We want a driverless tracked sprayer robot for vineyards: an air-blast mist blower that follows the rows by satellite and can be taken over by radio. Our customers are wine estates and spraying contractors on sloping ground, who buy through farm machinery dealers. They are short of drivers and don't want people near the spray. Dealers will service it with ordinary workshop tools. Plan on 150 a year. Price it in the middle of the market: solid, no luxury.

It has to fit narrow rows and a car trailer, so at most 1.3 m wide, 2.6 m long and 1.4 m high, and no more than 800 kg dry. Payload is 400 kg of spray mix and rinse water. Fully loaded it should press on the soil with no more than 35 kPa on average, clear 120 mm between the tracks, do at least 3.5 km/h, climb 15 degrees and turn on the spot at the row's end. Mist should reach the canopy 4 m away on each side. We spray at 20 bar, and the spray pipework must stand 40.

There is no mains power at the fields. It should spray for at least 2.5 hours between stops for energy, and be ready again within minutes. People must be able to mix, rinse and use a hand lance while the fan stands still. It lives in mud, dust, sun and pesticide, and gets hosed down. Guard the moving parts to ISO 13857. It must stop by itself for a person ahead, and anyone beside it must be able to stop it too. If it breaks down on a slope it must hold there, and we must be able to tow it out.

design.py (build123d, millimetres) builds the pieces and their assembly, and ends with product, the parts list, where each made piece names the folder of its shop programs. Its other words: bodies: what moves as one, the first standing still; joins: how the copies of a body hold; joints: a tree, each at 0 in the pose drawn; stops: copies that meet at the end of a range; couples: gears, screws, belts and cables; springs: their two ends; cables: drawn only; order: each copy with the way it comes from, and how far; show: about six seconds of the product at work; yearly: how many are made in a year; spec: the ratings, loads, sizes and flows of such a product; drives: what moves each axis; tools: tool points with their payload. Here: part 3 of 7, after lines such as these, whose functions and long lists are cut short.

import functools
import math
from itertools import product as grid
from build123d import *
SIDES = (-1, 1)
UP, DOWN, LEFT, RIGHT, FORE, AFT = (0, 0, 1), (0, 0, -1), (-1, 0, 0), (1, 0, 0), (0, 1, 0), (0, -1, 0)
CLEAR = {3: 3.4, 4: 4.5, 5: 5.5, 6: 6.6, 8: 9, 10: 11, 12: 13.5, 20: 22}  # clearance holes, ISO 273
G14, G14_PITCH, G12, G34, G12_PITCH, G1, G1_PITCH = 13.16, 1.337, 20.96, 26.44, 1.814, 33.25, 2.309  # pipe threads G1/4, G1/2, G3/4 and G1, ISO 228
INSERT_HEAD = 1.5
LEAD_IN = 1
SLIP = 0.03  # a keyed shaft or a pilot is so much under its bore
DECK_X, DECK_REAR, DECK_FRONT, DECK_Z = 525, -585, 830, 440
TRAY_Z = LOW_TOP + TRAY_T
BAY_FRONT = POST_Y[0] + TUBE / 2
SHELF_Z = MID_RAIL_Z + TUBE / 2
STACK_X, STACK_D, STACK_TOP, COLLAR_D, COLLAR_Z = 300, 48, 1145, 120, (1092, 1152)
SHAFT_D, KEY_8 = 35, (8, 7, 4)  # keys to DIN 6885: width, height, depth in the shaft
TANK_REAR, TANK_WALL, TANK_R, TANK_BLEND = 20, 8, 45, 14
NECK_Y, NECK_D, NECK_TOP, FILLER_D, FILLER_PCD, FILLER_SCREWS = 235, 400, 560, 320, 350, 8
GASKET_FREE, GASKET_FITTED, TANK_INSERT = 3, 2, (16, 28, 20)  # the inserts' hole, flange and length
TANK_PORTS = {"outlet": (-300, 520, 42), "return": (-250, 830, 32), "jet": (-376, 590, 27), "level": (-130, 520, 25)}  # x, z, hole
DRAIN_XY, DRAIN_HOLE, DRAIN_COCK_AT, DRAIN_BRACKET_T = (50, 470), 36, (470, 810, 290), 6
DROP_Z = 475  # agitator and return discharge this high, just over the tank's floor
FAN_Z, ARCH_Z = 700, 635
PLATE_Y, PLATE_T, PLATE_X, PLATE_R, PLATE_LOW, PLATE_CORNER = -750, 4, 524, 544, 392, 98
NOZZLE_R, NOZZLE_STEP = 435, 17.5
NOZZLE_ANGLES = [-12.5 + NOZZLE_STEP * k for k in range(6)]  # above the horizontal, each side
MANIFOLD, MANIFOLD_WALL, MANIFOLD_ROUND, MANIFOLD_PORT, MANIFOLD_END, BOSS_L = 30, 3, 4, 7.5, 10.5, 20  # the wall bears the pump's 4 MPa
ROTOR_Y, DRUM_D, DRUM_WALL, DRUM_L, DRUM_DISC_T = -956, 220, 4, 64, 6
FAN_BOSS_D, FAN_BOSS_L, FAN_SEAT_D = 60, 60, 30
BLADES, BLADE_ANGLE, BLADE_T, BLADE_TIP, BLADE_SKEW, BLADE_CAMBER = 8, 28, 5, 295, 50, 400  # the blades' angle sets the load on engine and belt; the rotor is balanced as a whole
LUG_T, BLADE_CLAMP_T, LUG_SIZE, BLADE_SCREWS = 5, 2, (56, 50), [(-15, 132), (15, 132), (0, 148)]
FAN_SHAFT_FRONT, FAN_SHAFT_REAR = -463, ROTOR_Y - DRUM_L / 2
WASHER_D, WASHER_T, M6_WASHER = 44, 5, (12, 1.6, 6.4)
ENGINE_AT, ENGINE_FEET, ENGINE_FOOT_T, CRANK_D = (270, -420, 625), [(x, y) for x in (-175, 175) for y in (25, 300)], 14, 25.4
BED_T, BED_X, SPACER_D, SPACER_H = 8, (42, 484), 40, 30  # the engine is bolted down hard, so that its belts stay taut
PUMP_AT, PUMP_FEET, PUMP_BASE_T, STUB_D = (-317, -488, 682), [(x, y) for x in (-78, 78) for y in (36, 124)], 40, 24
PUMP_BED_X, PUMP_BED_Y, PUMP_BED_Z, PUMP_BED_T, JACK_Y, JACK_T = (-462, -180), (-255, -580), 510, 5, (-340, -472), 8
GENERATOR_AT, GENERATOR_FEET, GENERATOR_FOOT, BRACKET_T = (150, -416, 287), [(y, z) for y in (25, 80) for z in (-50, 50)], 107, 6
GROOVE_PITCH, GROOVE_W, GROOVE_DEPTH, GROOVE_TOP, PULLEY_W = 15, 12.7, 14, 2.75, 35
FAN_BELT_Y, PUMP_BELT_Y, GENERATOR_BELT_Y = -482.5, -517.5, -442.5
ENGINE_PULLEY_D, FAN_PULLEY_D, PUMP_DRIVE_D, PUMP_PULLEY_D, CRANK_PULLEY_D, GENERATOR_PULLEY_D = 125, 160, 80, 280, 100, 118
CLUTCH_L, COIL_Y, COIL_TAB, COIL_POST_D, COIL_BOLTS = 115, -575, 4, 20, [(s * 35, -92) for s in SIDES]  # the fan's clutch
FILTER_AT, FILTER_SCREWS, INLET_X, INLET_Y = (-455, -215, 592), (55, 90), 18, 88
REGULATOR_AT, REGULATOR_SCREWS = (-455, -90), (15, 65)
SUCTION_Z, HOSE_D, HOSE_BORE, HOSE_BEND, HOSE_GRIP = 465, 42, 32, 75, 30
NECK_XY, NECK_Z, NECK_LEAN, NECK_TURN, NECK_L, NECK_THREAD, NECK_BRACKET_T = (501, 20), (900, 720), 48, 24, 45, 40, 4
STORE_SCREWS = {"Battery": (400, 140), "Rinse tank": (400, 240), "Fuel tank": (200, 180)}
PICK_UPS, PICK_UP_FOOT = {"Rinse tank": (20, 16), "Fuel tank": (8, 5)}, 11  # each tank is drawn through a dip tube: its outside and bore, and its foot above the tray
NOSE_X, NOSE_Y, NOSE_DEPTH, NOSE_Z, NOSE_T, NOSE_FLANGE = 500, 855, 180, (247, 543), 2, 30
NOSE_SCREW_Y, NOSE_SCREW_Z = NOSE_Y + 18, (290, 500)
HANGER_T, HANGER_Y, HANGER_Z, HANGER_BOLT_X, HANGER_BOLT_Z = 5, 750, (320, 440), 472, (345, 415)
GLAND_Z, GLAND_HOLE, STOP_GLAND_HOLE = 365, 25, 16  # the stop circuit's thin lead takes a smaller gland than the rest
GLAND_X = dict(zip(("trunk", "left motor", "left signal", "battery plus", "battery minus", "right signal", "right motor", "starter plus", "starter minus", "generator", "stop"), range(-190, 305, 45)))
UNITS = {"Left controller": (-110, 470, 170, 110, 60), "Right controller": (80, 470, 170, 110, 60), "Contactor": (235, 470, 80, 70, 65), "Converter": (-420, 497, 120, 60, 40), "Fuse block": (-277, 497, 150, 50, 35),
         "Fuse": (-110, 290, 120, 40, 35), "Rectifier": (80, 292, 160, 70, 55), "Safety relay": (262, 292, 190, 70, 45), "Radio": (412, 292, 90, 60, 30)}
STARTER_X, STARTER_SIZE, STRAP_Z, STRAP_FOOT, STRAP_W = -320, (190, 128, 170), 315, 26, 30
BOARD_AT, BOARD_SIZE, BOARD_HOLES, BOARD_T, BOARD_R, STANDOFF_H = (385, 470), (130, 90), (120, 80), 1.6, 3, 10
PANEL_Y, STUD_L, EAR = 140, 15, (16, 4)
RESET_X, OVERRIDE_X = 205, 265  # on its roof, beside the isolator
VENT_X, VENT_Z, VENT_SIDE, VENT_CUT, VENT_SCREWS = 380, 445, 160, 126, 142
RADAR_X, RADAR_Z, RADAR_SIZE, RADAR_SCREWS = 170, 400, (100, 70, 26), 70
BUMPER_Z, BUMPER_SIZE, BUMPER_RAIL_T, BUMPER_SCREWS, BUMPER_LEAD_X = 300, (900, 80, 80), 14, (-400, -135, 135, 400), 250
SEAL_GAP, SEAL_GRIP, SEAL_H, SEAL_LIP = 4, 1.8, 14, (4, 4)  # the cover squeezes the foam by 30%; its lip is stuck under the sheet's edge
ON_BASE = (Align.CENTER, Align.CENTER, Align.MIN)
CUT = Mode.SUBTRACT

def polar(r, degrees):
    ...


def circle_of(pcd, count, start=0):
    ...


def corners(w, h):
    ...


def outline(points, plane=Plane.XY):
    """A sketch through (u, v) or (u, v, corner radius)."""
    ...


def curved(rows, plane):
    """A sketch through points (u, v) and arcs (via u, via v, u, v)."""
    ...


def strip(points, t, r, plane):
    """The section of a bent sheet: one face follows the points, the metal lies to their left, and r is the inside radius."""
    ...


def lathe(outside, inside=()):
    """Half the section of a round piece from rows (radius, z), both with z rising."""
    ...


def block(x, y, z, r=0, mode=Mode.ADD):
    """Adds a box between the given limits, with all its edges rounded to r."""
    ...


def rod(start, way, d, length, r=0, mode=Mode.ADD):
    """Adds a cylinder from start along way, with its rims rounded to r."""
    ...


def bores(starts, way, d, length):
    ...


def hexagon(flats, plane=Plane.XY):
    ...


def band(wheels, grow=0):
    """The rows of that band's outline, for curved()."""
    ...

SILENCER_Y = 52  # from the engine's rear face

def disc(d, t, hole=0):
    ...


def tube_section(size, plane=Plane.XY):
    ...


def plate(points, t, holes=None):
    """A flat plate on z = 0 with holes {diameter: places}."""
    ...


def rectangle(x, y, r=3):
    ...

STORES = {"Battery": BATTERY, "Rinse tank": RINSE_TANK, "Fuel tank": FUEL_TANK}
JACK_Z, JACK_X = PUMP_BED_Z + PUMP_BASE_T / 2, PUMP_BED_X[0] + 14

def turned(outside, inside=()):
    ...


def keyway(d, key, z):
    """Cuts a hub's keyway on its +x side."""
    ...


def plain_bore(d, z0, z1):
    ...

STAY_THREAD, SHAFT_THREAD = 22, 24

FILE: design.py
FAN_BOSS_OUT = [(FAN_BOSS_D / 2 - LEAD_IN, 0), (FAN_BOSS_D / 2, LEAD_IN), (FAN_BOSS_D / 2, FAN_BOSS_L - LEAD_IN), (FAN_BOSS_D / 2 - LEAD_IN, FAN_BOSS_L)]
FAN_BOSS_IN = plain_bore(FAN_SEAT_D, 0, FAN_BOSS_L)
DRUM_DISC_Z = DRUM_L / 2 - 12


def make_fan_boss():
    with BuildPart() as boss:
        revolve(lathe(FAN_BOSS_OUT, FAN_BOSS_IN), Axis.Z)
        keyway(FAN_SEAT_D, KEY_8, (0, FAN_BOSS_L))
    return boss.part


def make_fan_drum():
    with BuildPart() as drum:
        Cylinder(DRUM_D / 2, DRUM_L)
        Hole(DRUM_D / 2 - DRUM_WALL)
    return drum.part


def make_drum_disc():
    return disc(DRUM_D - 2 * DRUM_WALL - 0.1, DRUM_DISC_T, FAN_BOSS_D + 0.1)


def make_blade_lug():
    """x along the chord, y outward from the fan's axis; its foot follows the drum."""
    half, r = LUG_SIZE[0] / 2, DRUM_D / 2
    slant = half * math.cos(math.radians(BLADE_ANGLE))
    foot, top = math.sqrt(r * r - (slant - LUG_T * math.sin(math.radians(BLADE_ANGLE)) / 2) ** 2), r + LUG_SIZE[1] + 2
    with BuildPart() as lug:
        extrude(curved([(-half, foot), (0, r, half, foot), (half, top - 14), (half - 14, top), (14 - half, top), (-half, top - 14)], Plane.XY), LUG_T / 2, both=True)
        bores([(*p, -LUG_T / 2) for p in BLADE_SCREWS], UP, CLEAR[6], LUG_T)
    return lug.part


BLADE_ROOT, BLADE_CREASE = DRUM_D / 2 + 5, 176
BLADE_PLANE = Plane((0, BLADE_CREASE, 0), (*polar(1, BLADE_SKEW), 0), (*polar(1, BLADE_SKEW - 90), 0))  # x across the camber's skew axis


def blade_blank(low, high, reach=260):
    """What lies between two heights above the blade's flat root, and follows its camber."""
    r, sweep_angle = BLADE_CAMBER, 50
    def arc(h):
        return [(polar(r - h, a - 90)[0], r + polar(r - h, a - 90)[1]) for a in (0, sweep_angle / 2, sweep_angle)]
    a, b = arc(low), arc(high)
    section = curved([(-reach, low), a[0], (*a[1], *a[2]), b[2], (*b[1], *b[0]), (-reach, high)], BLADE_PLANE)
    with BuildPart() as blank:
        extrude(section, reach, both=True)
    return blank.part


def blade_outline(plane=Plane.XY):
    return curved([(-38, BLADE_ROOT), (38, BLADE_ROOT), (58, 190, 66, BLADE_TIP - 9), (0, BLADE_TIP - 1, -62, BLADE_TIP - 9), (-54, 190, -38, BLADE_ROOT)], plane)


def make_fan_blade():
    with BuildPart() as blade:
        add(blade_blank(0, BLADE_T))
        extrude(blade_outline(), 100, both=True, mode=Mode.INTERSECT)
        bores([(*p, -1) for p in BLADE_SCREWS], UP, CLEAR[6], BLADE_T + 2)
    return blade.part


def make_blade_clamp():
    """Spreads the screws' load over the blade's root."""
    return plate([(-25, 121, 3), (25, 121, 3), (25, 143, 3), (11, 158, 3), (-11, 158, 3), (-25, 143, 3)], BLADE_CLAMP_T, {CLEAR[6]: BLADE_SCREWS})


def make_end_washer():
    return disc(WASHER_D, WASHER_T, CLEAR[10])


# ---------------------------------------------------------------- belt drives but for the pump's pulley

GROOVE_LEAN = math.tan(math.radians(19))


def pulley_rim(d):
    """Rows of a two-groove rim for XPA belts, ISO 4183, about its middle."""
    top, half = d / 2 + GROOVE_TOP, GROOVE_W / 2
    low = half - GROOVE_DEPTH * GROOVE_LEAN
    groove = [(top, -half), (top - GROOVE_DEPTH, -low), (top - GROOVE_DEPTH, low), (top, half)]
    return [(top, -PULLEY_W / 2), *[(r, z + s * GROOVE_PITCH / 2) for s in SIDES for r, z in groove], (top, PULLEY_W / 2)]


def pulley(d, bore, key, hub=(0, 0), windows=0):
    """hub: how far the hub stands out in front and behind."""
    half, boss, rim = PULLEY_W / 2, min(bore / 2 + 14, d / 2 - 12), d / 2 + GROOVE_TOP - GROOVE_DEPTH - 7
    with BuildPart() as wheel:
        revolve(lathe(pulley_rim(d)), Axis.Z)
        for s in SIDES if rim > boss + 12 else ():
            revolve(outline([(boss, s * half), (boss + 2, s * 6), (rim - 2, s * 6), (rim, s * half)], Plane.XZ), Axis.Z, mode=CUT)
        rod((0, 0, -half - hub[0]), UP, 2 * boss, PULLEY_W + sum(hub))
        if windows:
            bores([(*p, -half) for p in circle_of(boss + rim, windows)], UP, rim - boss - 18, PULLEY_W)
        bores([(0, 0, -half - hub[0])], UP, bore, PULLEY_W + sum(hub))
        keyway(bore, key, (-half - hub[0], half + hub[1]))
    return wheel.part


CRANK_KEY = (6.35, 6.35, 3.5)


def make_engine_pulley():
    return pulley(ENGINE_PULLEY_D, CRANK_D, CRANK_KEY)


def make_pump_pulley():
    return pulley(PUMP_PULLEY_D, STUB_D, KEY_8, (8, 0), windows=5)


def make_crank_pulley():
    return pulley(CRANK_PULLEY_D, CRANK_D, CRANK_KEY, (0, GENERATOR_BELT_Y - FAN_BELT_Y - PULLEY_W))


def make_generator_pulley():
    return pulley(GENERATOR_PULLEY_D, STUB_D, KEY_8, (5, 0))


def belt(a, d1, b, d2):
    """A banded belt of two ribs round the pulleys at a and b (x, z), in the plane z = 0."""
    path = curved(band([(*a, d1 / 2), (*b, d2 / 2)]), Plane.XY).face().outer_wire()
    start, way = path.position_at(0.5), path.tangent_at(0.5)
    out = way.cross(Vector(UP))
    out *= math.copysign(1, out.dot(start - (Vector(a) + Vector(b)) / 2))
    top, half = GROOVE_TOP + 0.5, GROOVE_W / 2
    rib = [(top, -half - 0.5 * GROOVE_LEAN), (top - 10, 9.5 * GROOVE_LEAN - half), (top - 10, half - 9.5 * GROOVE_LEAN), (top, half + 0.5 * GROOVE_LEAN)]
    rows = [(r, z + s * GROOVE_PITCH / 2) for s in SIDES for r, z in rib]
    section = outline([*rows, (top + 2, rows[-1][1]), (top + 2, rows[0][1])], Plane(start, out, way))
    with BuildPart() as ring:
        sweep(section, path)
    return ring.part


ENGINE_XZ, FAN_XZ, PUMP_XZ, GENERATOR_XZ = ENGINE_AT[::2], (0, FAN_Z), PUMP_AT[::2], GENERATOR_AT[::2]


def make_fan_belt():
    return belt(ENGINE_XZ, ENGINE_PULLEY_D, FAN_XZ, FAN_PULLEY_D)


def make_pump_belt():
    return belt(FAN_XZ, PUMP_DRIVE_D, PUMP_XZ, PUMP_PULLEY_D)


def make_generator_belt():
    return belt(ENGINE_XZ, CRANK_PULLEY_D, GENERATOR_XZ, GENERATOR_PULLEY_D)


# The electromagnetic clutch on the fan's shaft; z runs aft from its front face. Its two pulleys run free on the rotor's sleeve and turn the pump;
# the fan turns only while the coil draws their armature on the rotor
SLEEVE_R, ARMATURE_Z, ROTOR_Z, COIL_Z = 20, (76, 81), (81.3, 89), (89.5, FAN_SHAFT_FRONT - COIL_Y)


def clutch_pulley_rim(d, y):
    return [(r, z + FAN_SHAFT_FRONT - y) for r, z in pulley_rim(d)]


def make_fan_pulley():
    rim, (front, back) = FAN_PULLEY_D / 2 - 18, (FAN_SHAFT_FRONT - FAN_BELT_Y + s * PULLEY_W / 2 for s in SIDES)
    with BuildPart() as wheel:
        revolve(lathe(clutch_pulley_rim(FAN_PULLEY_D, FAN_BELT_Y), [(SLEEVE_R + 0.05, front), (SLEEVE_R + 0.05, back)]), Axis.Z)
        revolve(outline([(40, front), (42, front + 20), (rim - 2, front + 20), (rim, front)], Plane.XZ), Axis.Z, mode=CUT)
    return wheel.part


def make_pump_drive_pulley():
    rim, (a, b) = clutch_pulley_rim(PUMP_DRIVE_D, PUMP_BELT_Y), ARMATURE_Z
    return turned([*rim, (rim[-1][0], a), (75, a), (75, b)], [(SLEEVE_R + 0.05, rim[0][1]), (SLEEVE_R + 0.05, b)])


def make_clutch_rotor():
    a, b = ROTOR_Z
    with BuildPart() as rotor:
        revolve(lathe([(SLEEVE_R, 0), (SLEEVE_R, a), (76, a), (76, b), (SLEEVE_R, b), (SLEEVE_R, CLUTCH_L)], [(FAN_SEAT_D / 2, 0), (FAN_SEAT_D / 2, CLUTCH_L)]), Axis.Z)
        keyway(FAN_SEAT_D, KEY_8, (0, CLUTCH_L))
    return rotor.part


def make_clutch_coil():
    a, b = COIL_Z
    with BuildPart() as coil:
        rod((0, 0, a), UP, 146, b - a, r=2)
        extrude(outline(rectangle((-50, 50), (-106, -30), 12), Plane.XY.offset(b)), -COIL_TAB)  # its flange
        bores([(0, 0, a)], UP, 2 * SLEEVE_R + 0.1, b - a)
        bores([(*p, b) for p in COIL_BOLTS], DOWN, CLEAR[8], COIL_TAB)
    return coil.part


# ---------------------------------------------------------------- engine, pump and generator, as sold; the origin is where the shaft leaves, aft

ENGINE_FOOT = DECK_Z + BED_T + SPACER_H - ENGINE_AT[2]
BANKS = [(-36, 128), (36, 188)]  # the V-twin's cylinders: lean, y
STARTER_AT = (-178, 150, -52)


def make_engine_block():
    with BuildPart() as engine:
        block((-135, 135), (0, 262), (ENGINE_FOOT + 6, 115), r=36)
        block((-115, 115), (14, 248), (ENGINE_FOOT + 18, 100), r=28, mode=CUT)
        rod((0, 0, 0), FORE, 110, 16)
        for x, y in ENGINE_FEET:
            block((x * 0.5, x + math.copysign(22, x)), (min(y - 22, 200), y + 22), (ENGINE_FOOT, ENGINE_FOOT + ENGINE_FOOT_T))
        for lean, y in BANKS:
            with Locations(Pos(0, y, 0) * Rot(0, lean, 0)):
                with Locations((0, 0, 100)):
                    Cylinder(54, 120, align=ON_BASE)
                with Locations(*[(0, 0, z) for z in range(150, 215, 11)]):
                    Box(132, 132, 4)  # cooling fins
                with Locations((0, 0, 243)):
                    add(rounded_box(124, 124, 56, 16))
                with Locations((0, 0, 60)):
                    Cylinder(44, 150, align=ON_BASE, mode=CUT)
        rod((130, 112, -60), RIGHT, 76, 70, r=6)  # oil filter
        bores([(0, -1, 0)], FORE, 40.1, 270)
        bores([(*p, ENGINE_FOOT) for p in ENGINE_FEET], UP, CLEAR[10], ENGINE_FOOT_T)
    return engine.part


def rounded_box(w, d, h, r):
    with BuildPart() as box:
        Box(w, d, h)
        fillet(box.edges(), r)
    return box.part


def make_engine_cowl():
    with BuildPart() as cowl:
        rod((0, 262, 18), FORE, 296, 70, r=14)
        block((-95, 95), (262, 326), (100, 235), r=14)
        bores([(0, 262, 0)], FORE, 240, 58)
        bores([(x, 320, z) for r, n in ((40, 6), (80, 12)) for x, z in circle_of(2 * r, n)], FORE, 26, 20)  # the cooling air's way in
    return cowl.part


def make_air_cleaner():
    with BuildPart() as cleaner:
        rod((-110, 200, 345), RIGHT, 130, 220, r=14)
        rod((0, 225, 115), UP, 38, 180)
    return cleaner.part


def make_silencer():
    """Its tail pipe stands upright, and rain leaves by a drain hole."""
    x, z = STACK_X - ENGINE_AT[0], 345
    with BuildPart() as silencer:
        rod((-130, SILENCER_Y, z), RIGHT, 115, 300, r=16)
        rod((0, SILENCER_Y, 115), UP, 38, 180)
        rod((x, SILENCER_Y, z), UP, STACK_D, STACK_TOP - ENGINE_AT[2] - z)
        bores([(x, SILENCER_Y, z)], UP, STACK_D - 3, STACK_TOP)
        bores([(x, SILENCER_Y, z)], DOWN, 5, 60)
    return silencer.part


def make_starter_motor():
    x, y, z = STARTER_AT
    with BuildPart() as starter:
        rod((x, y - 50, z), FORE, 78, 150, r=6)
        rod((x, y, z + 58), FORE, 44, 84, r=4)
        block((x, -135), (y + 30, y + 70), (z - 20, z + 20))
    return starter.part


def make_throttle_actuator():
    with BuildPart() as actuator:
        block((-175, -135), (40, 120), (30, 76), r=4)
    return actuator.part


FUEL_PORT, FUEL_COIL = (-180, 68, -78), (-164, 68, -32)


def make_stop_solenoid():
    """A valve at the injection pump's inlet, open only while its coil has current."""
    _, y, z = FUEL_PORT
    with BuildPart() as solenoid:
        block((-165, -135), (y - 15, y + 15), (z - 15, z + 15), r=2)
        rod((FUEL_COIL[0] + 14, y, z + 15), UP, 28, 45, r=2)
        rod(FUEL_PORT, RIGHT, 8, 16)
        bores([FUEL_PORT], RIGHT, 5, 30)
    return solenoid.part


def shaft_end(d, length, key, seat):
    """Adds a keyed stub that runs aft from the origin, tapped M10; seat: where its key starts and ends."""
    rod((0, 0, 0), AFT, d - SLIP, length)
    block((d / 2 - key[2], d / 2 + key[1] - key[2]), (-seat[0], -seat[1]), (0.02 - key[0] / 2, key[0] / 2 - 0.02))
    bores([(0, -length, 0)], FORE, 10, SHAFT_THREAD + 4)


CRANK_END = ENGINE_AT[1] - FAN_BELT_Y + PULLEY_W / 2 - 1  # a 1 inch keyed end to SAE J609
PUMP_END, GENERATOR_END = PUMP_AT[1] - PUMP_BELT_Y + PULLEY_W / 2 - 1, GENERATOR_AT[1] - GENERATOR_BELT_Y + PULLEY_W / 2 - 1


def make_crankshaft():
    with BuildPart() as crank:
        shaft_end(CRANK_D, CRANK_END, CRANK_KEY, (10, CRANK_END - 4))
        rod((0, GENERATOR_BELT_Y + PULLEY_W / 2 - ENGINE_AT[1], 0), FORE, 40, 275)
        for y in (100, 195):
            rod((0, y, 0), FORE, 120, 22)
        rod((0, 266, 0), FORE, 228, 44)  # flywheel
    return crank.part


def make_engine_spacer():
    return disc(SPACER_D, SPACER_H, CLEAR[10])


PUMP_FOOT = PUMP_BED_Z - PUMP_AT[2]
PUMP_MID, PUMP_HEAD_X, JACK_THREAD, JACK_OUT = 80, 170, 28, 34
INLET_STUB = 85  # the inlet is a long plain stub, on which the hose is clipped once the belt is taut
PUMP_INLET, PUMP_OUTLET = (PUMP_HEAD_X - INLET_STUB, FILTER_AT[1] - PUMP_AT[1], -58), (PUMP_HEAD_X, 2 * PUMP_MID + 30, 45)


def make_pump_body():
    with BuildPart() as pump:
        block((-100, 100), (0, 2 * PUMP_MID), (PUMP_FOOT, PUMP_FOOT + PUMP_BASE_T), r=3)
        block((-56, 56), (14, 2 * PUMP_MID - 14), (PUMP_FOOT + 20, -30), r=8)
        rod((0, 6, 0), FORE, 150, 2 * PUMP_MID - 12, r=16)
        rod((0, 0, 0), FORE, 84, 2 * PUMP_MID, r=3)
        block((0, 115), (12, 2 * PUMP_MID - 12), (-42, 42), r=8)
        for y in (-42, 0, 42):
            rod((110, PUMP_MID + y, 0), RIGHT, 30, PUMP_HEAD_X - 135)  # plungers
        rod((-20, PUMP_MID, 66), UP, 30, 26, r=3)  # oil filler
        bores([(0, 0, 0)], FORE, 32.1, 2 * PUMP_MID - 14)
        bores([(0, 20, 0)], FORE, 116, 2 * PUMP_MID - 44)
        bores([(x, y, PUMP_FOOT) for x, y in PUMP_FEET], UP, CLEAR[10], PUMP_BASE_T)
        bores([(-100, y - PUMP_AT[1], JACK_Z - PUMP_AT[2]) for y in JACK_Y], RIGHT, 10, JACK_THREAD)
    return pump.part


def make_pump_head():
    x = PUMP_HEAD_X
    with BuildPart() as head:
        block((x - 25, x + 25), (6, 2 * PUMP_MID - 6), (-68, 68), r=6)
        for y in (-42, 0, 42):
            extrude(hexagon(24, Plane((x, PUMP_MID + y, 68))), 10)  # valve caps
        rod((x, PUMP_MID, 78), UP, 22, 20)
        rod((x, PUMP_MID, 94), UP, 84, 110, r=38)  # pulsation damper
        _, y, z = PUMP_INLET
        rod((x, y + 22, z), AFT, 38, y + 14, r=3)
        rod(PUMP_INLET, RIGHT, HOSE_BORE, INLET_STUB)
        rod(PUMP_OUTLET, AFT, 16, 40)
        for start, way, d, length in ((PUMP_INLET, RIGHT, 24, INLET_STUB), ((x, y + 14, z), AFT, 26, y - 6), (PUMP_OUTLET, AFT, 10, 2 * PUMP_MID + 10)):
            bores([start], way, d, length)
        bores([(x, PUMP_MID + y, z) for y in (-42, 0, 42)], UP, 12, PUMP_OUTLET[2] - z)
    return head.part


def make_pump_crank():
    with BuildPart() as crank:
        shaft_end(STUB_D, PUMP_END, KEY_8, (8, PUMP_END - 4))
        rod((0, -4, 0), FORE, 32, 2 * PUMP_MID - 12)
        for k, (x, z) in enumerate(circle_of(20, 3)):
            rod((x, PUMP_MID + 42 * (k - 1) - 10, z), FORE, 56, 20)
    return crank.part


GENERATOR_L, GENERATOR_D, GENERATOR_FINS = 170, 142, 156
GENERATOR_PLUG = (96, 118, 30)


def make_generator_stator():
    with BuildPart() as generator:
        rod((0, 0, 0), FORE, GENERATOR_D, GENERATOR_L, r=10)
        with Locations(Pos(0, GENERATOR_L / 2, 0) * Rot(90, 0, 0)):
            with PolarLocations(GENERATOR_FINS / 2 - 5, 24):
                Box(10, 4, GENERATOR_L - 30)
        block((30, GENERATOR_FOOT), (12, 94), (-64, 64))
        block((55, GENERATOR_PLUG[0] + 10), (90, GENERATOR_PLUG[1]), (12, 48), r=3)
        bores([(0, 0, 0)], FORE, 32.1, GENERATOR_L - 10)
        bores([(0, 25, 0)], FORE, 94, GENERATOR_L - 55)
        bores([(GENERATOR_FOOT, *p) for p in GENERATOR_FEET], LEFT, 8, 18)
    return generator.part


def make_generator_rotor():
    with BuildPart() as rotor:
        shaft_end(STUB_D, GENERATOR_END, KEY_8, (8, GENERATOR_END - 4))
        rod((0, -4, 0), FORE, 32, GENERATOR_L - 8)
        rod((0, 32, 0), FORE, 92, GENERATOR_L - 70)
    return rotor.part


# ---------------------------------------------------------------- liquid side

MANIFOLD_SECTION = (MANIFOLD, MANIFOLD, MANIFOLD_WALL, MANIFOLD_ROUND)
MANIFOLD_MID = sum(NOZZLE_ANGLES) / len(NOZZLE_ANGLES)
MANIFOLD_HALF = NOZZLE_ANGLES[-1] - MANIFOLD_MID + MANIFOLD_END
PORT_TURN = MANIFOLD_HALF - MANIFOLD_END + MANIFOLD_PORT
MANIFOLD_FEED = 10


def make_manifold():
    """An arc about the fan's axis, its middle on +x; the nozzles' side is +z."""
    with BuildPart() as manifold:
        start = Plane(Rot(0, 0, -MANIFOLD_HALF) * Pos(NOZZLE_R, 0, 0) * Rot(90, 0, 0))
        revolve(tube_section(MANIFOLD_SECTION, start), Axis.Z, 2 * MANIFOLD_HALF)
        bores([(*polar(NOZZLE_R, a - MANIFOLD_MID), 0) for a in NOZZLE_ANGLES], UP, MANIFOLD_FEED, MANIFOLD)
        bores([(*polar(NOZZLE_R, s * PORT_TURN), 0) for s in SIDES], DOWN, 16, MANIFOLD)
    return manifold.part


def make_manifold_cap():
    half = MANIFOLD / 2 - 1
    return plate(rectangle((-half, half), (-half, half), MANIFOLD_ROUND - 1), MANIFOLD_WALL)


def boss_rows(d):
    return [(d / 2, 0), (d / 2, BOSS_L - LEAD_IN), (d / 2 - LEAD_IN, BOSS_L)]


NOZZLE_BOSS, PORT_BOSS, SCREW_BOSS = boss_rows(20), boss_rows(27), boss_rows(12)


def make_nozzle_boss():
    return turned(NOZZLE_BOSS, [(G14 / 2, 0), (G14 / 2, BOSS_L)])


def make_port_boss():
    return turned(PORT_BOSS, [(G12 / 2, 0), (G12 / 2, BOSS_L)])


def make_screw_boss():
    return turned(SCREW_BOSS, [(3, 0), (3, BOSS_L)])


SEAL_T, NOZZLE_NUT, NOZZLE_NECK = 4, (22, G14, 6), 8  # a nozzle is aimed, and then locked by the nut on its neck
NOZZLE_STEM, DRIP_STOP_Z, NOZZLE_HEAD_Z, NOZZLE_TIP = SEAL_T + PLATE_T + 12, 18, 45, 29


def make_nozzle_body():
    """A two-headed roll-over nozzle; the head on +x sprays, beside the drip stop."""
    with BuildPart() as nozzle:
        rod((0, 0, NOZZLE_NECK), DOWN, G14, NOZZLE_NECK + NOZZLE_STEM)
        rod((0, 0, NOZZLE_NECK), UP, 21, NOZZLE_HEAD_Z + 6, r=3)
        rod((-NOZZLE_TIP, 0, NOZZLE_HEAD_Z), RIGHT, 15, 2 * NOZZLE_TIP)
        rod((0, 0, DRIP_STOP_Z), RIGHT, 15, NOZZLE_TIP - 4)
        for s, z, flats in ((1, NOZZLE_HEAD_Z, 21), (-1, NOZZLE_HEAD_Z, 21), (1, DRIP_STOP_Z, 18)):
            extrude(hexagon(flats, Plane((s * 13, 0, z), z_dir=(s, 0, 0))), 10)
        bores([(0, 0, -NOZZLE_STEM)], UP, 7, NOZZLE_STEM + NOZZLE_HEAD_Z + 3)
        bores([(0, 0, NOZZLE_HEAD_Z)], RIGHT, 1.2, NOZZLE_TIP)
    return nozzle.part


def make_nozzle_cap():
    """Keeps the spare head clean."""
    with BuildPart() as cap:
        rod((-23, 0, NOZZLE_HEAD_Z), LEFT, 25, 14, r=3)
        bores([(-23, 0, NOZZLE_HEAD_Z)], LEFT, 15, NOZZLE_TIP - 23)
    return cap.part


def make_nozzle_collar():
    return disc(28, SEAL_T, G14 + 0.4)


VALVE_L, VALVE_REACH, VALVE_INLET_Z = 60, 52, 34


def section_valve(s):
    """A motor ball valve with its line filter; z runs forward from the manifold, and the hose comes from side s of x."""
    inlet, inward = (s * VALVE_REACH, 0, VALVE_INLET_Z), (-s, 0, 0)
    with BuildPart() as valve:
        rod((0, 0, 0), DOWN, G12, 14)
        extrude(hexagon(32), 10)
        rod((0, 0, 10), UP, 36, VALVE_L - 10, r=2)
        rod(inlet, inward, 14, 40)
        rod((0, 0, 32), FORE, 18, 30)
        block((-26, 26), (26, 78), (4, 58), r=5)
        rod((0, 0, 32), AFT, 34, 62, r=6)
        bores([(0, 0, -14)], UP, 12, VALVE_L + 14)
        bores([(0, 0, VALVE_L)], DOWN, G12, 14)
        bores([inlet], inward, 10, VALVE_REACH)
    return valve.part


def make_left_valve():
    return section_valve(-1)


def make_right_valve():
    return section_valve(1)


def make_port_plug():
    with BuildPart() as plug:
        rod((0, 0, 0), DOWN, G12, 12)
        extrude(hexagon(26), 8)
    return plug.part


COCK_X, COCK_STEM_Z, BANJO_L, BANJO_THREAD = 45, 34, 26, 12
SPINDLE_D, SPINDLE_L, SPINDLE_GRIP = 6, 9, 0.05  # what the handles of cock and switches are pushed on


def make_lance_cock():
    """A ball cock on a banjo arm that brings it out from behind the nozzle plate; it is held still, and only its hollow bolt turns."""
    with BuildPart() as cock:
        rod((0, 0, 0), UP, 34, BANJO_L)
        rod((0, 0, 13), RIGHT, 18, COCK_X)
        extrude(hexagon(25, Plane((COCK_X, 0, 1))), 49)
        rod((COCK_X, 0, 50), UP, 18, 10)
        rod((COCK_X, 0, 60), UP, 14, 12)
        rod((COCK_X, 0, COCK_STEM_Z), AFT, 12, 17)
        rod((COCK_X, -17, COCK_STEM_Z), AFT, SPINDLE_D, SPINDLE_L)
        for start, way, length in (((0, 0, 13), RIGHT, COCK_X), ((COCK_X, 0, 9), UP, 63)):
            bores([start], way, 9, length)
        bores([(0, 0, 0)], UP, G12 + 0.3, BANJO_L)
        bores([(0, 0, 7)], UP, 27, 12)
    return cock.part


def make_cock_bolt():
    """The bonded seals on both faces of the banjo are not drawn"""
    with BuildPart() as bolt:
        rod((0, 0, 0), DOWN, G12, BANJO_L + BANJO_THREAD)
        extrude(hexagon(27), 9)
        bores([(0, 0, -7)], DOWN, 12, BANJO_L + BANJO_THREAD)
        bores([(-G12, 0, 13 - BANJO_L)], RIGHT, 9, 2 * G12)
    return bolt.part


def make_cock_handle():
    with BuildPart() as handle:
        extrude(outline([(-18, -17, 3), (18, -17, 3), (20, -38, 4), (9, -38, 3), (6, -29), (-6, -29), (-9, -38, 3), (-20, -38, 4)], Plane((COCK_X, 0, COCK_STEM_Z), UP, LEFT)), 5, both=True)
        bores([(COCK_X, -17, COCK_STEM_Z)], AFT, SPINDLE_D - SPINDLE_GRIP, SPINDLE_L)
    return handle.part


FILTER_D, FILTER_L, FILTER_LOW = 118, 140, SUCTION_Z + HOSE_BEND - FILTER_AT[2]
FILTER_OUTLET = (FILTER_L + 30, 0, PUMP_AT[2] + PUMP_INLET[2] - FILTER_AT[2])


def make_filter_body():
    """Along x from its cover."""
    top = SHELF_Z - FILTER_AT[2]
    with BuildPart() as body:
        rod((0, 0, 0), RIGHT, FILTER_D - 10, FILTER_L, r=8)
        rod((44, 0, 0), RIGHT, FILTER_D + 4, 22, r=3)  # ring nut
        rod((-16, 0, 0), RIGHT, 70, 20, r=3)
        block((FILTER_SCREWS[0] - 12, FILTER_SCREWS[1] + 12), (-12, 12), (40, top))
        rod((INLET_X + 6, 0, 0), FORE, 34, INLET_Y)
        rod((INLET_X, INLET_Y, 24), DOWN, 48, 44, r=6)  # inlet elbow
        rod((INLET_X, INLET_Y, 0), DOWN, HOSE_BORE, -FILTER_LOW)
        rod(FILTER_OUTLET, LEFT, HOSE_BORE, 40)
        bores([(6, 0, 0)], RIGHT, FILTER_D - 22, FILTER_L - 12)
        bores([(INLET_X + 6, 0, 0)], FORE, HOSE_BORE - 6, INLET_Y)
        bores([(INLET_X, INLET_Y, 14)], DOWN, HOSE_BORE - 6, 14 - FILTER_LOW)
        bores([FILTER_OUTLET], LEFT, HOSE_BORE - 6, 40)
        bores([(x, 0, top) for x in FILTER_SCREWS], DOWN, 8, 18)
    return body.part


def make_filter_cap():
    with BuildPart() as cap:
        rod((-16, 0, 0), LEFT, 62, 38, r=6)
        bores([(-54, y, z) for y, z in circle_of(78, 5, 18)], RIGHT, 24, 28)  # finger grips
    return cap.part


def make_suction_hose():
    """A moulded elbow from the filter's inlet to the suction valve."""
    with BuildPart() as hose:
        with BuildLine(Plane.XZ) as path:
            FilletPolyline((0, HOSE_GRIP), (0, -HOSE_BEND), (HOSE_BEND + HOSE_GRIP, -HOSE_BEND), radius=HOSE_BEND)
        with BuildSketch(Plane.XY.offset(HOSE_GRIP)):
            Circle(HOSE_D / 2)
            Circle(HOSE_BORE / 2, mode=CUT)
        sweep(path=path.wire())
    return hose.part


def make_hose_clip():
    with BuildPart() as clip:
        rod((0, 0, 0), UP, HOSE_D + 2, 10)
        rod((HOSE_D / 2 + 4, -10, 5), FORE, 8, 20)
        bores([(0, 0, 0)], UP, HOSE_D, 10)
    return clip.part


OUTLET_L = 24
SUCTION_AT = (TANK_PORTS["outlet"][0], TANK_REAR - OUTLET_L, TANK_PORTS["outlet"][1])
SUCTION_END = Vector(0, FILTER_AT[1] + INLET_Y - SUCTION_AT[1], SUCTION_Z - SUCTION_AT[2])
RINSE_PORT = (52, SUCTION_END.Y, SUCTION_END.Z)


def make_suction_valve():
    """A three-way valve that takes from the tank or from the rinse tank."""
    _, y, low = SUCTION_END
    barb, (rinse, rinse_bore) = SUCTION_AT[0] - FILTER_AT[0] - INLET_X - HOSE_BEND, PICK_UPS["Rinse tank"]
    with BuildPart() as valve:
        rod((0, 0, 0), FORE, G1, 16)
        rod((0, 0, 0), AFT, 56, 26, r=3)
        rod((0, -20, 0), AFT, 44, -y - 20)
        rod((0, y, 26), DOWN, 50, 52 - low, r=8)
        rod(SUCTION_END, LEFT, HOSE_BORE, barb)
        rod(RINSE_PORT, LEFT, rinse, 30)
        block((-8, 60), (y - 8, y + 8), (26, 40), r=3)  # handle
        for start, way, d, length in (((0, 16, 0), AFT, 26, 16 - y), ((0, y, 14), DOWN, 28, 28 - low), (SUCTION_END, LEFT, 26, barb), (RINSE_PORT, LEFT, rinse_bore, RINSE_PORT[0])):
            bores([start], way, d, length)
    return valve.part


OUTLET_IN, TAIL_L, PIPE_STUB = 20, 43, 14


def make_tank_outlet():
    return turned([(21, -OUTLET_IN), (21, 0), (32, 0), (32, 5), (24, 7), (24, OUTLET_L)], [(G34 / 2, -OUTLET_IN), (G34 / 2, 5), (G1 / 2, 5), (G1 / 2, OUTLET_L)])


def make_outlet_tail():
    """Screws into the outlet from inside, and takes the hose from the sump."""
    with BuildPart() as tail:
        rod((0, 0, 0), DOWN, G34, PIPE_STUB)
        extrude(hexagon(30), 8)
        rod((0, 0, 8), UP, 25, TAIL_L - 8)
        bores([(0, 0, -PIPE_STUB)], UP, 20, PIPE_STUB + TAIL_L)
    return tail.part


DIP_OUT, DRAIN_OUT = (-50, 0, 80), (60, 0, 21)


def make_dip_elbow():
    """Stands in the sump on the drain fitting, and draws through four ports at its foot; its barb swivels."""
    with BuildPart() as elbow:
        rod((0, 0, 0), DOWN, G34, PIPE_STUB)
        rod((0, 0, 0), UP, 48, 20)
        rod((0, 0, 20), UP, 32, DIP_OUT[2] - 2, r=4)
        rod(DIP_OUT, RIGHT, 25, -DIP_OUT[0])
        bores([(0, 0, -PIPE_STUB)], UP, 20, PIPE_STUB + DIP_OUT[2] + 11)
        bores([DIP_OUT], RIGHT, 19, -DIP_OUT[0])
        for way in (RIGHT, FORE):
            bores([Vector(0, 0, 7) - Vector(way) * 24], way, 12, 48)
    return elbow.part


def make_drain_elbow():
    with BuildPart() as elbow:
        revolve(lathe([(DRAIN_HOLE / 2, -TANK_WALL), (DRAIN_HOLE / 2, 0), (28, 0), (28, 5), (DRAIN_HOLE / 2, 7), (DRAIN_HOLE / 2, 36)]), Axis.Z)
        rod(DRAIN_OUT, LEFT, 19, DRAIN_OUT[0])
        bores([(0, 0, -TANK_WALL)], UP, G34, PIPE_STUB + 2)
        bores([(0, 0, 0)], UP, 20, 30)
        bores([DRAIN_OUT], LEFT, 14, DRAIN_OUT[0])
    return elbow.part


DRAIN_STEM, DRAIN_BARB = 18, 42

def make_drain_cock():
    """Its neck passes inward through the bracket, and its spout points down."""
    with BuildPart() as cock:
        rod((0, 0, 0), DOWN, G34, DRAIN_STEM)
        rod((0, 0, 0), DOWN, 19, DRAIN_BARB)
        rod((0, 0, 0), UP, 38, 48, r=3)
        rod((0, 0, 34), AFT, 22, 50)
        rod((0, 0, 18), LEFT, 14, 28)
        block((-34, -26), (-8, 8), (8, 52), r=2)  # lever
        bores([(0, 0, -DRAIN_BARB)], UP, 14, DRAIN_BARB + 43)
        bores([(0, 0, 34)], AFT, 15, 50)
    return cock.part


def make_tank_insert():
    """Blind, so that no liquid reaches the screw."""
    hole, flange, length = TANK_INSERT
    return turned([(hole / 2, -length), (hole / 2, 0), (flange / 2, 0), (flange / 2, INSERT_HEAD)], [(0, -length), (0, 3 - length), (4, 3 - length), (4, INSERT_HEAD)])


BARB_L, BARB_IN = 45, 18


def make_tank_barb():
    """A hose barb outside, and a G1/2 socket inside the tank."""
    r = TANK_PORTS["return"][2] / 2
    return turned([(r, -BARB_IN), (r, 0), (r + 7, 0), (r + 7, 5), (9, 8), (9, BARB_L)], [(G12 / 2, -BARB_IN), (G12 / 2, -2), (6, -2), (6, BARB_L)])


JET_IN, JET_FLANGE, JET_GASKET, JET_OUT, JET_RISE, JET_TAIL, FERRULE_L = 22, 42, (2.5, 2), 20, 60, 58, 26  # the gasket: free and fitted
JET_WAY = Vector(*polar(1, JET_RISE), 0)
JET_MOUTH = Vector(0, 0, JET_OUT) + JET_WAY * JET_TAIL


def make_jet_barb():
    """A brass bulkhead elbow: it leads the pump's pressure through the tank's wall, on which it is clamped by a nut."""
    seat = JET_GASKET[1]
    with BuildPart() as elbow:
        revolve(lathe([(G34 / 2, -JET_IN), (G34 / 2, seat), (JET_FLANGE / 2, seat), (JET_FLANGE / 2, seat + 5), (11, seat + 5), (11, JET_OUT + 11, 5)]), Axis.Z)
        rod((0, 0, JET_OUT), JET_WAY, 16, JET_TAIL)
        bores([(0, 0, -JET_IN)], UP, G12, PIPE_STUB + 2)
        bores([(0, 0, -JET_IN)], UP, 10, JET_IN + JET_OUT + 5)
        bores([(0, 0, JET_OUT)], JET_WAY, 8, JET_TAIL)
    return elbow.part


def make_jet_ferrule():
    with BuildPart() as ferrule:
        rod(JET_MOUTH, -JET_WAY, 20, FERRULE_L, r=1)
        bores([JET_MOUTH], -JET_WAY, 16, FERRULE_L)
    return ferrule.part


def make_jet_gasket():
    return disc(JET_FLANGE, JET_GASKET[0], G34 + 0.2)


DROP_REACH, DROP_RUN, DROP_BEND = 45, 40, 25


def drop_pipe(port):
    """A pipe on a swivel nipple, from a port down to the floor; z points into the tank, y down."""
    drop = TANK_PORTS[port][1] - DROP_Z
    with BuildPart() as pipe:
        with BuildLine(Plane.YZ) as path:
            FilletPolyline((0, 0), (0, DROP_REACH), (drop, DROP_REACH), (drop, DROP_REACH + DROP_RUN), radius=DROP_BEND)
        with BuildSketch():
            Circle(10)
            Circle(7, mode=CUT)
        sweep(path=path.wire())
        rod((0, 0, 0), DOWN, G12, PIPE_STUB)
        extrude(hexagon(27), 12)
        bores([(0, 0, -PIPE_STUB)], UP, 14, PIPE_STUB + 12)
    return pipe.part


def make_return_pipe():
    return drop_pipe("return")


def make_agitator():
    """A venturi with a 2 mm jet, which sweeps the floor."""
    mouth = Vector(0, TANK_PORTS["jet"][1] - DROP_Z, DROP_REACH + DROP_RUN)
    with BuildPart() as agitator:
        add(drop_pipe("jet"))
        rod(mouth, UP, 30, 60, r=2)
        bores([mouth], UP, 2, 10)
        bores([mouth + (0, 0, 10)], UP, 18, 50)
        bores([mouth + (-15, 0, 19)], RIGHT, 14, 30)
    return agitator.part


def make_level_sensor():
    return turned([(12.5, -TANK_WALL - 4), (12.5, 0), (20, 0), (20, 5), (13, 8), (13, BARB_L - 6), (10, BARB_L)])


LEVEL_OUT = (38, 0, 16)


def make_level_elbow():
    with BuildPart() as elbow:
        rod((0, 0, -TANK_WALL), UP, 16, TANK_WALL)
        rod((0, 0, 0), UP, 30, 5)  # the flange that is spun into the tank's wall
        rod((0, 0, 0), UP, 27, 29, r=5)
        rod(LEVEL_OUT, LEFT, 19, LEVEL_OUT[0], r=2)
        bores([(0, 0, -TANK_WALL)], UP, 8, TANK_WALL + 20)
        bores([LEVEL_OUT], LEFT, 8, LEVEL_OUT[0])
    return elbow.part


def make_filler_ring():
    with BuildPart() as ring:
        revolve(lathe([(FILLER_D / 2 - 1, -18), (FILLER_D / 2 - 1, 0), (FILLER_PCD / 2 + 10, 0), (FILLER_PCD / 2 + 10, 4), (FILLER_D / 2 + 3, 4), (FILLER_D / 2 + 3, 10)], [(FILLER_D / 2 - 7, -18), (FILLER_D / 2 - 7, 10)]), Axis.Z)
        bores([(*p, 0) for p in circle_of(FILLER_PCD, FILLER_SCREWS)], UP, 4.2, 4)
    return ring.part


def make_filler_gasket():
    with BuildPart() as gasket:
        add(disc(FILLER_PCD + 20, GASKET_FREE, FILLER_D + 4))
        bores([(*p, 0) for p in circle_of(FILLER_PCD, FILLER_SCREWS)], UP, 4, GASKET_FREE)
    return gasket.part


def make_filler_lid():
    r = FILLER_D / 2
    with BuildPart() as lid:
        revolve(outline([(r - 7, -8), (r - 7, 10), (r + 4, 10), (r + 4, 15, 3), (0, 20), (0, 16), (r - 11, 11), (r - 11, -8)], Plane.XZ), Axis.Z)
        rod((0, 0, 17), UP, 60, 10, r=3)  # breather
    return lid.part


def make_filler_basket():
    r = FILLER_D / 2 - 7
    with BuildPart() as basket:
        revolve(outline([(0, -190), (r - 28, -190), (r, -18), (r, -12), (r - 3, -12), (r - 30, -187), (0, -187)], Plane.XZ), Axis.Z)
        bores([(*p, -190) for pcd, n in ((70, 5), (170, 12)) for p in circle_of(pcd, n)], UP, 30, 3)  # mesh panels
    return basket.part


# The regulator stands on the shelf: y runs forward from its front end
REGULATOR_PORTS = {"in": (70, -34, 22), "return": (60, -20, 118), "left": (70, -96, 22), "right": (70, -65, 22), "jet": (70, -4, 22)}
GAUGE_AT, KNOB_START, KNOB_WAY = (-10, 0, 147), Vector(-4, -8, 84), (0, -0.96, 0.28)


def make_regulator_body():
    with BuildPart() as body:
        block((-24, 24), (-112, 6), (0, 40), r=6)
        rod((-4, -8, 30), UP, 42, 78, r=6)
        rod(KNOB_START, KNOB_WAY, 34, 30)
        rod(KNOB_START, KNOB_WAY, 14, 90)
        rod(KNOB_START + Vector(KNOB_WAY) * 88, KNOB_WAY, 35, 30, r=5)  # the knob's lock nut
        rod((8, -8, 100), (0.62, 0, 0.78), 20, 125, r=5)  # the shut-off lever
        rod((-4, 0, 100), UP, 16, 12)
        rod((-4, -14, 92), Vector(REGULATOR_PORTS["return"]) - Vector(-4, -14, 92), 24, 69)
        for name in ("in", "left", "right", "jet"):
            rod(REGULATOR_PORTS[name], LEFT, 14, 50)
            bores([REGULATOR_PORTS[name]], LEFT, 9, 70)
        bores([(0, 2, 24)], AFT, 11, 104)
        rod((0, -6, 34), (-1, 0, -0.14), 24, 66, r=3)
        rod((-60, -6, 25.6), (-1, 0, -0.14), 17, 80, r=4)  # the dump lever
        rod((10, -70, 38), UP, 22, 24, r=2)  # pressure sensor
        bores([(0, -y, 0) for y in REGULATOR_SCREWS], UP, 8, 15)
    return body.part


def make_regulator_knob():
    seat = Plane(KNOB_START + Vector(KNOB_WAY) * 30, z_dir=KNOB_WAY)
    with BuildPart(seat) as knob:
        Cylinder(29, 68, align=ON_BASE)
        fillet(knob.edges().filter_by(GeomType.CIRCLE), 4)
        with PolarLocations(32, 10):
            Cylinder(6, 68, align=ON_BASE, mode=CUT)
        with Locations((0, 0, 58)):
            Cylinder(18, 10, align=ON_BASE, mode=CUT)
        Cylinder(7, 68, align=ON_BASE, mode=CUT)
    return knob.part


def make_relief_valve():
    with BuildPart() as valve:
        with BuildLine(Plane.YZ.offset(-24 - 11)) as path:
            FilletPolyline((-50, 52), (-85, 48), (-105, 28), (-165, 28), radius=20)
        with BuildSketch(Plane(path.wire() @ 0, z_dir=path.wire() % 0)):
            Circle(11)
        sweep(path=path.wire())
        rod((-35, -100, 28), RIGHT, 14, 11)
        rod((-35, -150, 28), AFT, 28, 12, r=2)
    return valve.part


def make_gauge_case():
    with BuildPart() as gauge:
        rod((GAUGE_AT[0] + 18, 0, GAUGE_AT[2] + 2), LEFT, 63, 32, r=3)
        rod((-4, 0, 112), UP, 14, 10)
        bores([(GAUGE_AT[0] - 14, 0, GAUGE_AT[2] + 2)], RIGHT, 56, 4)
    return gauge.part


def make_gauge_dial():
    with BuildPart(Plane((GAUGE_AT[0] - 10, 0, GAUGE_AT[2] + 2), AFT, LEFT)) as dial:
        Cylinder(28, 1, align=ON_BASE)
        with Locations((0, 0, 1)):
            with PolarLocations(23, 11, -45, 270, endpoint=True):
                Box(6, 1, 1, mode=CUT)
            Box(2, 36, 2, rotation=(0, 0, 25))  # pointer
    return dial.part


def store(name):
    """A tank or battery case with four M8 inserts in its floor."""
    w, d, h = STORES[name][1]
    with BuildPart() as case:
        block((-w / 2, w / 2), (-d / 2, d / 2), (0, h), r=12)
        if name in STORE_PORTS:
            block((3 - w / 2, w / 2 - 3), (3 - d / 2, d / 2 - 3), (3, h - 3), r=9, mode=CUT)
            for x, y in corners(*STORE_SCREWS[name]):
                rod((x, y, 0), UP, 22, 22)
            for mouth, (outside, bore) in zip(STORE_PORTS[name][1:], (STORE_INLETS[name], (13, 10))):
                rod(mouth, DOWN, outside, STUB_L + 1)
                bores([mouth], DOWN, bore, STUB_L + 4)
            mouth, (outside, bore) = STORE_PORTS[name][0], PICK_UPS[name]
            rod(mouth, DOWN, outside, mouth[2] - PICK_UP_FOOT)
            bores([mouth], DOWN, bore, mouth[2] - PICK_UP_FOOT)
            rod((*SENDER_XY[name], h), DOWN, G1 + 12, STUB_L)
            bores([(*SENDER_XY[name], h)], DOWN, G1, STUB_L)
        else:
            for x in BATTERY_POLES:
                rod((x, d / 2, BATTERY_POLE_Z), FORE, 26, POLE_L, r=2)
            bores([(BATTERY_POLES[0], d / 2 + POLE_L, BATTERY_POLE_Z)], AFT, 8, POLE_THREAD)
            for s in SIDES:  # sunk handles: two on top for a hoist's hooks, two on the rear face to draw it out
                block((s * 170 - 40, s * 170 + 40), (-60, 60), (h - 40, h), mode=CUT)
                rod((s * 170, -60, h - 8), FORE, 14, 120)
                block((s * 130 - 60, s * 130 + 60), (-d / 2, 40 - d / 2), (60, 140), mode=CUT)
                rod((s * 130 - 60, 8 - d / 2, 100), RIGHT, 14, 120)
        bores([(*p, 0) for p in corners(*STORE_SCREWS[name])], UP, 8, 18)
    return case.part


BATTERY_POLES, BATTERY_POLE_Z = (GLAND_X["battery plus"], GLAND_X["battery minus"]), GLAND_Z - TRAY_Z - 15
POLE_L, POLE_THREAD, POLE_FUSE_H = 16, 14, 22
STUB_L, FILL_BORE, FILL_HOSE = 14, 30, 38
STORE_PORTS = {name: [(*p, STORES[name][1][2] + STUB_L) for p in points] for name, points in (("Rinse tank", ((-85, -52), (-100, 14), (-105, -122))), ("Fuel tank", ((100, -60), (100, 10), (7, 110))))}  # pick-up, inlet, breather
SENDER_XY, SENDER_H, SENDER_L = {"Rinse tank": (-170, 14), "Fuel tank": (-25, 60)}, 12, 170
STORE_INLETS = {"Rinse tank": (FILL_BORE, FILL_BORE - 6), "Fuel tank": (NECK_THREAD + 10, NECK_THREAD)}  # a barb, a tapped boss
FUEL_WAY = Vector(0, *polar(1, 35))
FUEL_MOUTH = Vector(0, 0, 16) + FUEL_WAY * 55


def make_battery():
    return store("Battery")


def make_rinse_tank():
    return store("Rinse tank")


def make_fuel_tank():
    return store("Fuel tank")


def make_fuel_inlet():
    """An elbow whose barb points over the cross member."""
    with BuildPart() as inlet:
        rod((0, 0, 0), DOWN, NECK_THREAD, STUB_L - 2)
        rod((0, 0, 0), UP, NECK_THREAD + 6, 48, r=4)
        rod(FUEL_MOUTH, -FUEL_WAY, FILL_BORE, 50)
        bores([(0, 0, 2 - STUB_L)], UP, FILL_BORE, STUB_L + 38)
        bores([FUEL_MOUTH], -FUEL_WAY, FILL_BORE - 6, 50)
    return inlet.part


def make_pole_fuse():
    """Screws straight on a battery's plus pole."""
    with BuildPart() as fuse:
        rod((0, 0, 0), DOWN, 8, POLE_THREAD - 2)
        block((-12, 12), (-12, 12), (0, POLE_FUSE_H), r=2)
    return fuse.part


def make_filler_neck():
    """With its cap."""
    return turned([(FILL_BORE / 2, -NECK_L), (FILL_BORE / 2, -18), (NECK_THREAD / 2, -18), (NECK_THREAD / 2, 0), (30, 0), (30, 4), (24, 4), (24, 14), (33, 14), (33, 32), (30, 35)],
                  [(12, -NECK_L), (12, -14), (17, -8), (17, 28), (0, 28), (0, 35)])


NECK_WAY = Vector(*polar(polar(1, NECK_LEAN)[1], NECK_TURN), polar(1, NECK_LEAN)[0])
NECK_BACK = (Vector(AFT) - NECK_WAY * NECK_WAY.dot(Vector(AFT))).normalized()


def make_neck_bracket():
    """Its tail, on +x, is welded to the post's front face."""
    tail = (BAY_FRONT - NECK_XY[1] + NECK_WAY.Y * NECK_BRACKET_T) / NECK_BACK.Y
    with BuildPart() as bracket:
        extrude(curved(band([(0, 0, 33), (tail - 2, -13, 2), (tail - 2, 13, 2)]), Plane.XY), NECK_BRACKET_T)
        bores([(0, 0, 0)], UP, NECK_THREAD + 0.5, NECK_BRACKET_T)
    return bracket.part


BREATHER_BARB, BREATHER_STUD = (0, -23, 18), 50


def make_breather():
    """A vent with a float, which shuts when liquid reaches it; its stud passes through the header. z points aft, y up."""
    _, y, z = BREATHER_BARB
    with BuildPart() as valve:
        rod((0, 0, 0), DOWN, 5, BREATHER_STUD)
        rod((0, 0, 0), UP, 16, z)
        rod((0, -9, z), FORE, 22, 54)
        rod((0, 45, z), FORE, 28, 12, r=3)
        rod(BREATHER_BARB, FORE, 13, 15)
        bores([BREATHER_BARB], FORE, 10, 66)
        bores([(-11, 38, z)], RIGHT, 9, 22)
    return valve.part


def make_level_sender():
    with BuildPart() as sender:
        extrude(hexagon(41), SENDER_H)
        rod((0, 0, 0), DOWN, G1, STUB_L - 2)
        rod((0, 0, 0), DOWN, 12, SENDER_L)
        rod((0, 0, -90), DOWN, 28, 26, r=4)  # float
    return sender.part


# ---------------------------------------------------------------- nose box and electrics

def unit_screws(name):
    x, z, w, h, _ = UNITS[name]
    return [(x + s * (w / 2 - 7), z) for s in SIDES]


UNIT_POINTS = [p for name in UNITS for p in unit_screws(name)]
BOARD_POINTS = [(BOARD_AT[0] + x, BOARD_AT[1] + z) for x, z in corners(*BOARD_HOLES)]
GLAND_POINTS, STOP_GLAND_POINTS = [(x, GLAND_Z) for lead, x in GLAND_X.items() if lead != "stop"], [(GLAND_X["stop"], GLAND_Z)]
STRAP_X = STARTER_SIZE[0] / 2 + NOSE_T
STRAP_POINTS = [(STARTER_X + s * (STRAP_X + STRAP_FOOT - 10), STRAP_Z) for s in SIDES]
HANGER_POINTS = [(s * HANGER_BOLT_X, z) for s in SIDES for z in HANGER_BOLT_Z]
CLINCH_HOLE, STANDOFF_HOLE, STOP_HOLE = 8.7, 4.2, 22.3


def make_nose_pan():
    """Rear wall, roof and floor, with a flange at each side for the cover's screws; y runs forward from the rear face."""
    (low, top), x, gap = NOSE_Z, NOSE_X, 3 * NOSE_T
    with BuildPart() as pan:
        extrude(strip([(NOSE_DEPTH, top), (0, top), (0, low), (NOSE_DEPTH, low)], NOSE_T, NOSE_T, Plane.YZ), x - SEAL_GAP, both=True)
        extrude(strip([(-x, NOSE_FLANGE), (-x, 0), (x, 0), (x, NOSE_FLANGE)], NOSE_T, NOSE_T, Plane.XY.offset(low + gap)), top - low - 2 * gap)
        holes = {5: UNIT_POINTS, STANDOFF_HOLE: BOARD_POINTS, 6: STRAP_POINTS, CLEAR[10]: HANGER_POINTS, GLAND_HOLE + 0.3: GLAND_POINTS, STOP_GLAND_HOLE + 0.3: STOP_GLAND_POINTS}
        for d, places in holes.items():
            bores([(u, 0, z) for u, z in places], FORE, d, NOSE_T)
        bores([(-x, NOSE_SCREW_Y - NOSE_Y, z) for z in NOSE_SCREW_Z], RIGHT, CLINCH_HOLE, 2 * x)
        bores([(u, PANEL_Y, top) for u in (0, RESET_X, OVERRIDE_X)], DOWN, STOP_HOLE, NOSE_T)
    return pan.part


COVER_Y = NOSE_DEPTH + SEAL_GAP + NOSE_T
VENT_POINTS, RADAR_POINTS = [(s * VENT_X, VENT_Z) for s in SIDES], [(s * RADAR_X, RADAR_Z) for s in SIDES]
FRONT_LEADS = [*RADAR_POINTS, (BUMPER_LEAD_X, BUMPER_Z)]
FRONT_POINTS = [*[(x + u, z + v) for x, z in VENT_POINTS for u, v in corners(VENT_SCREWS, VENT_SCREWS)], *[(x + s * RADAR_SCREWS / 2, z) for x, z in RADAR_POINTS for s in SIDES]]
BUMPER_POINTS = [(x, BUMPER_Z) for x in BUMPER_SCREWS]
FRONT_THREAD, FILTER_FAN_L = 12, 50
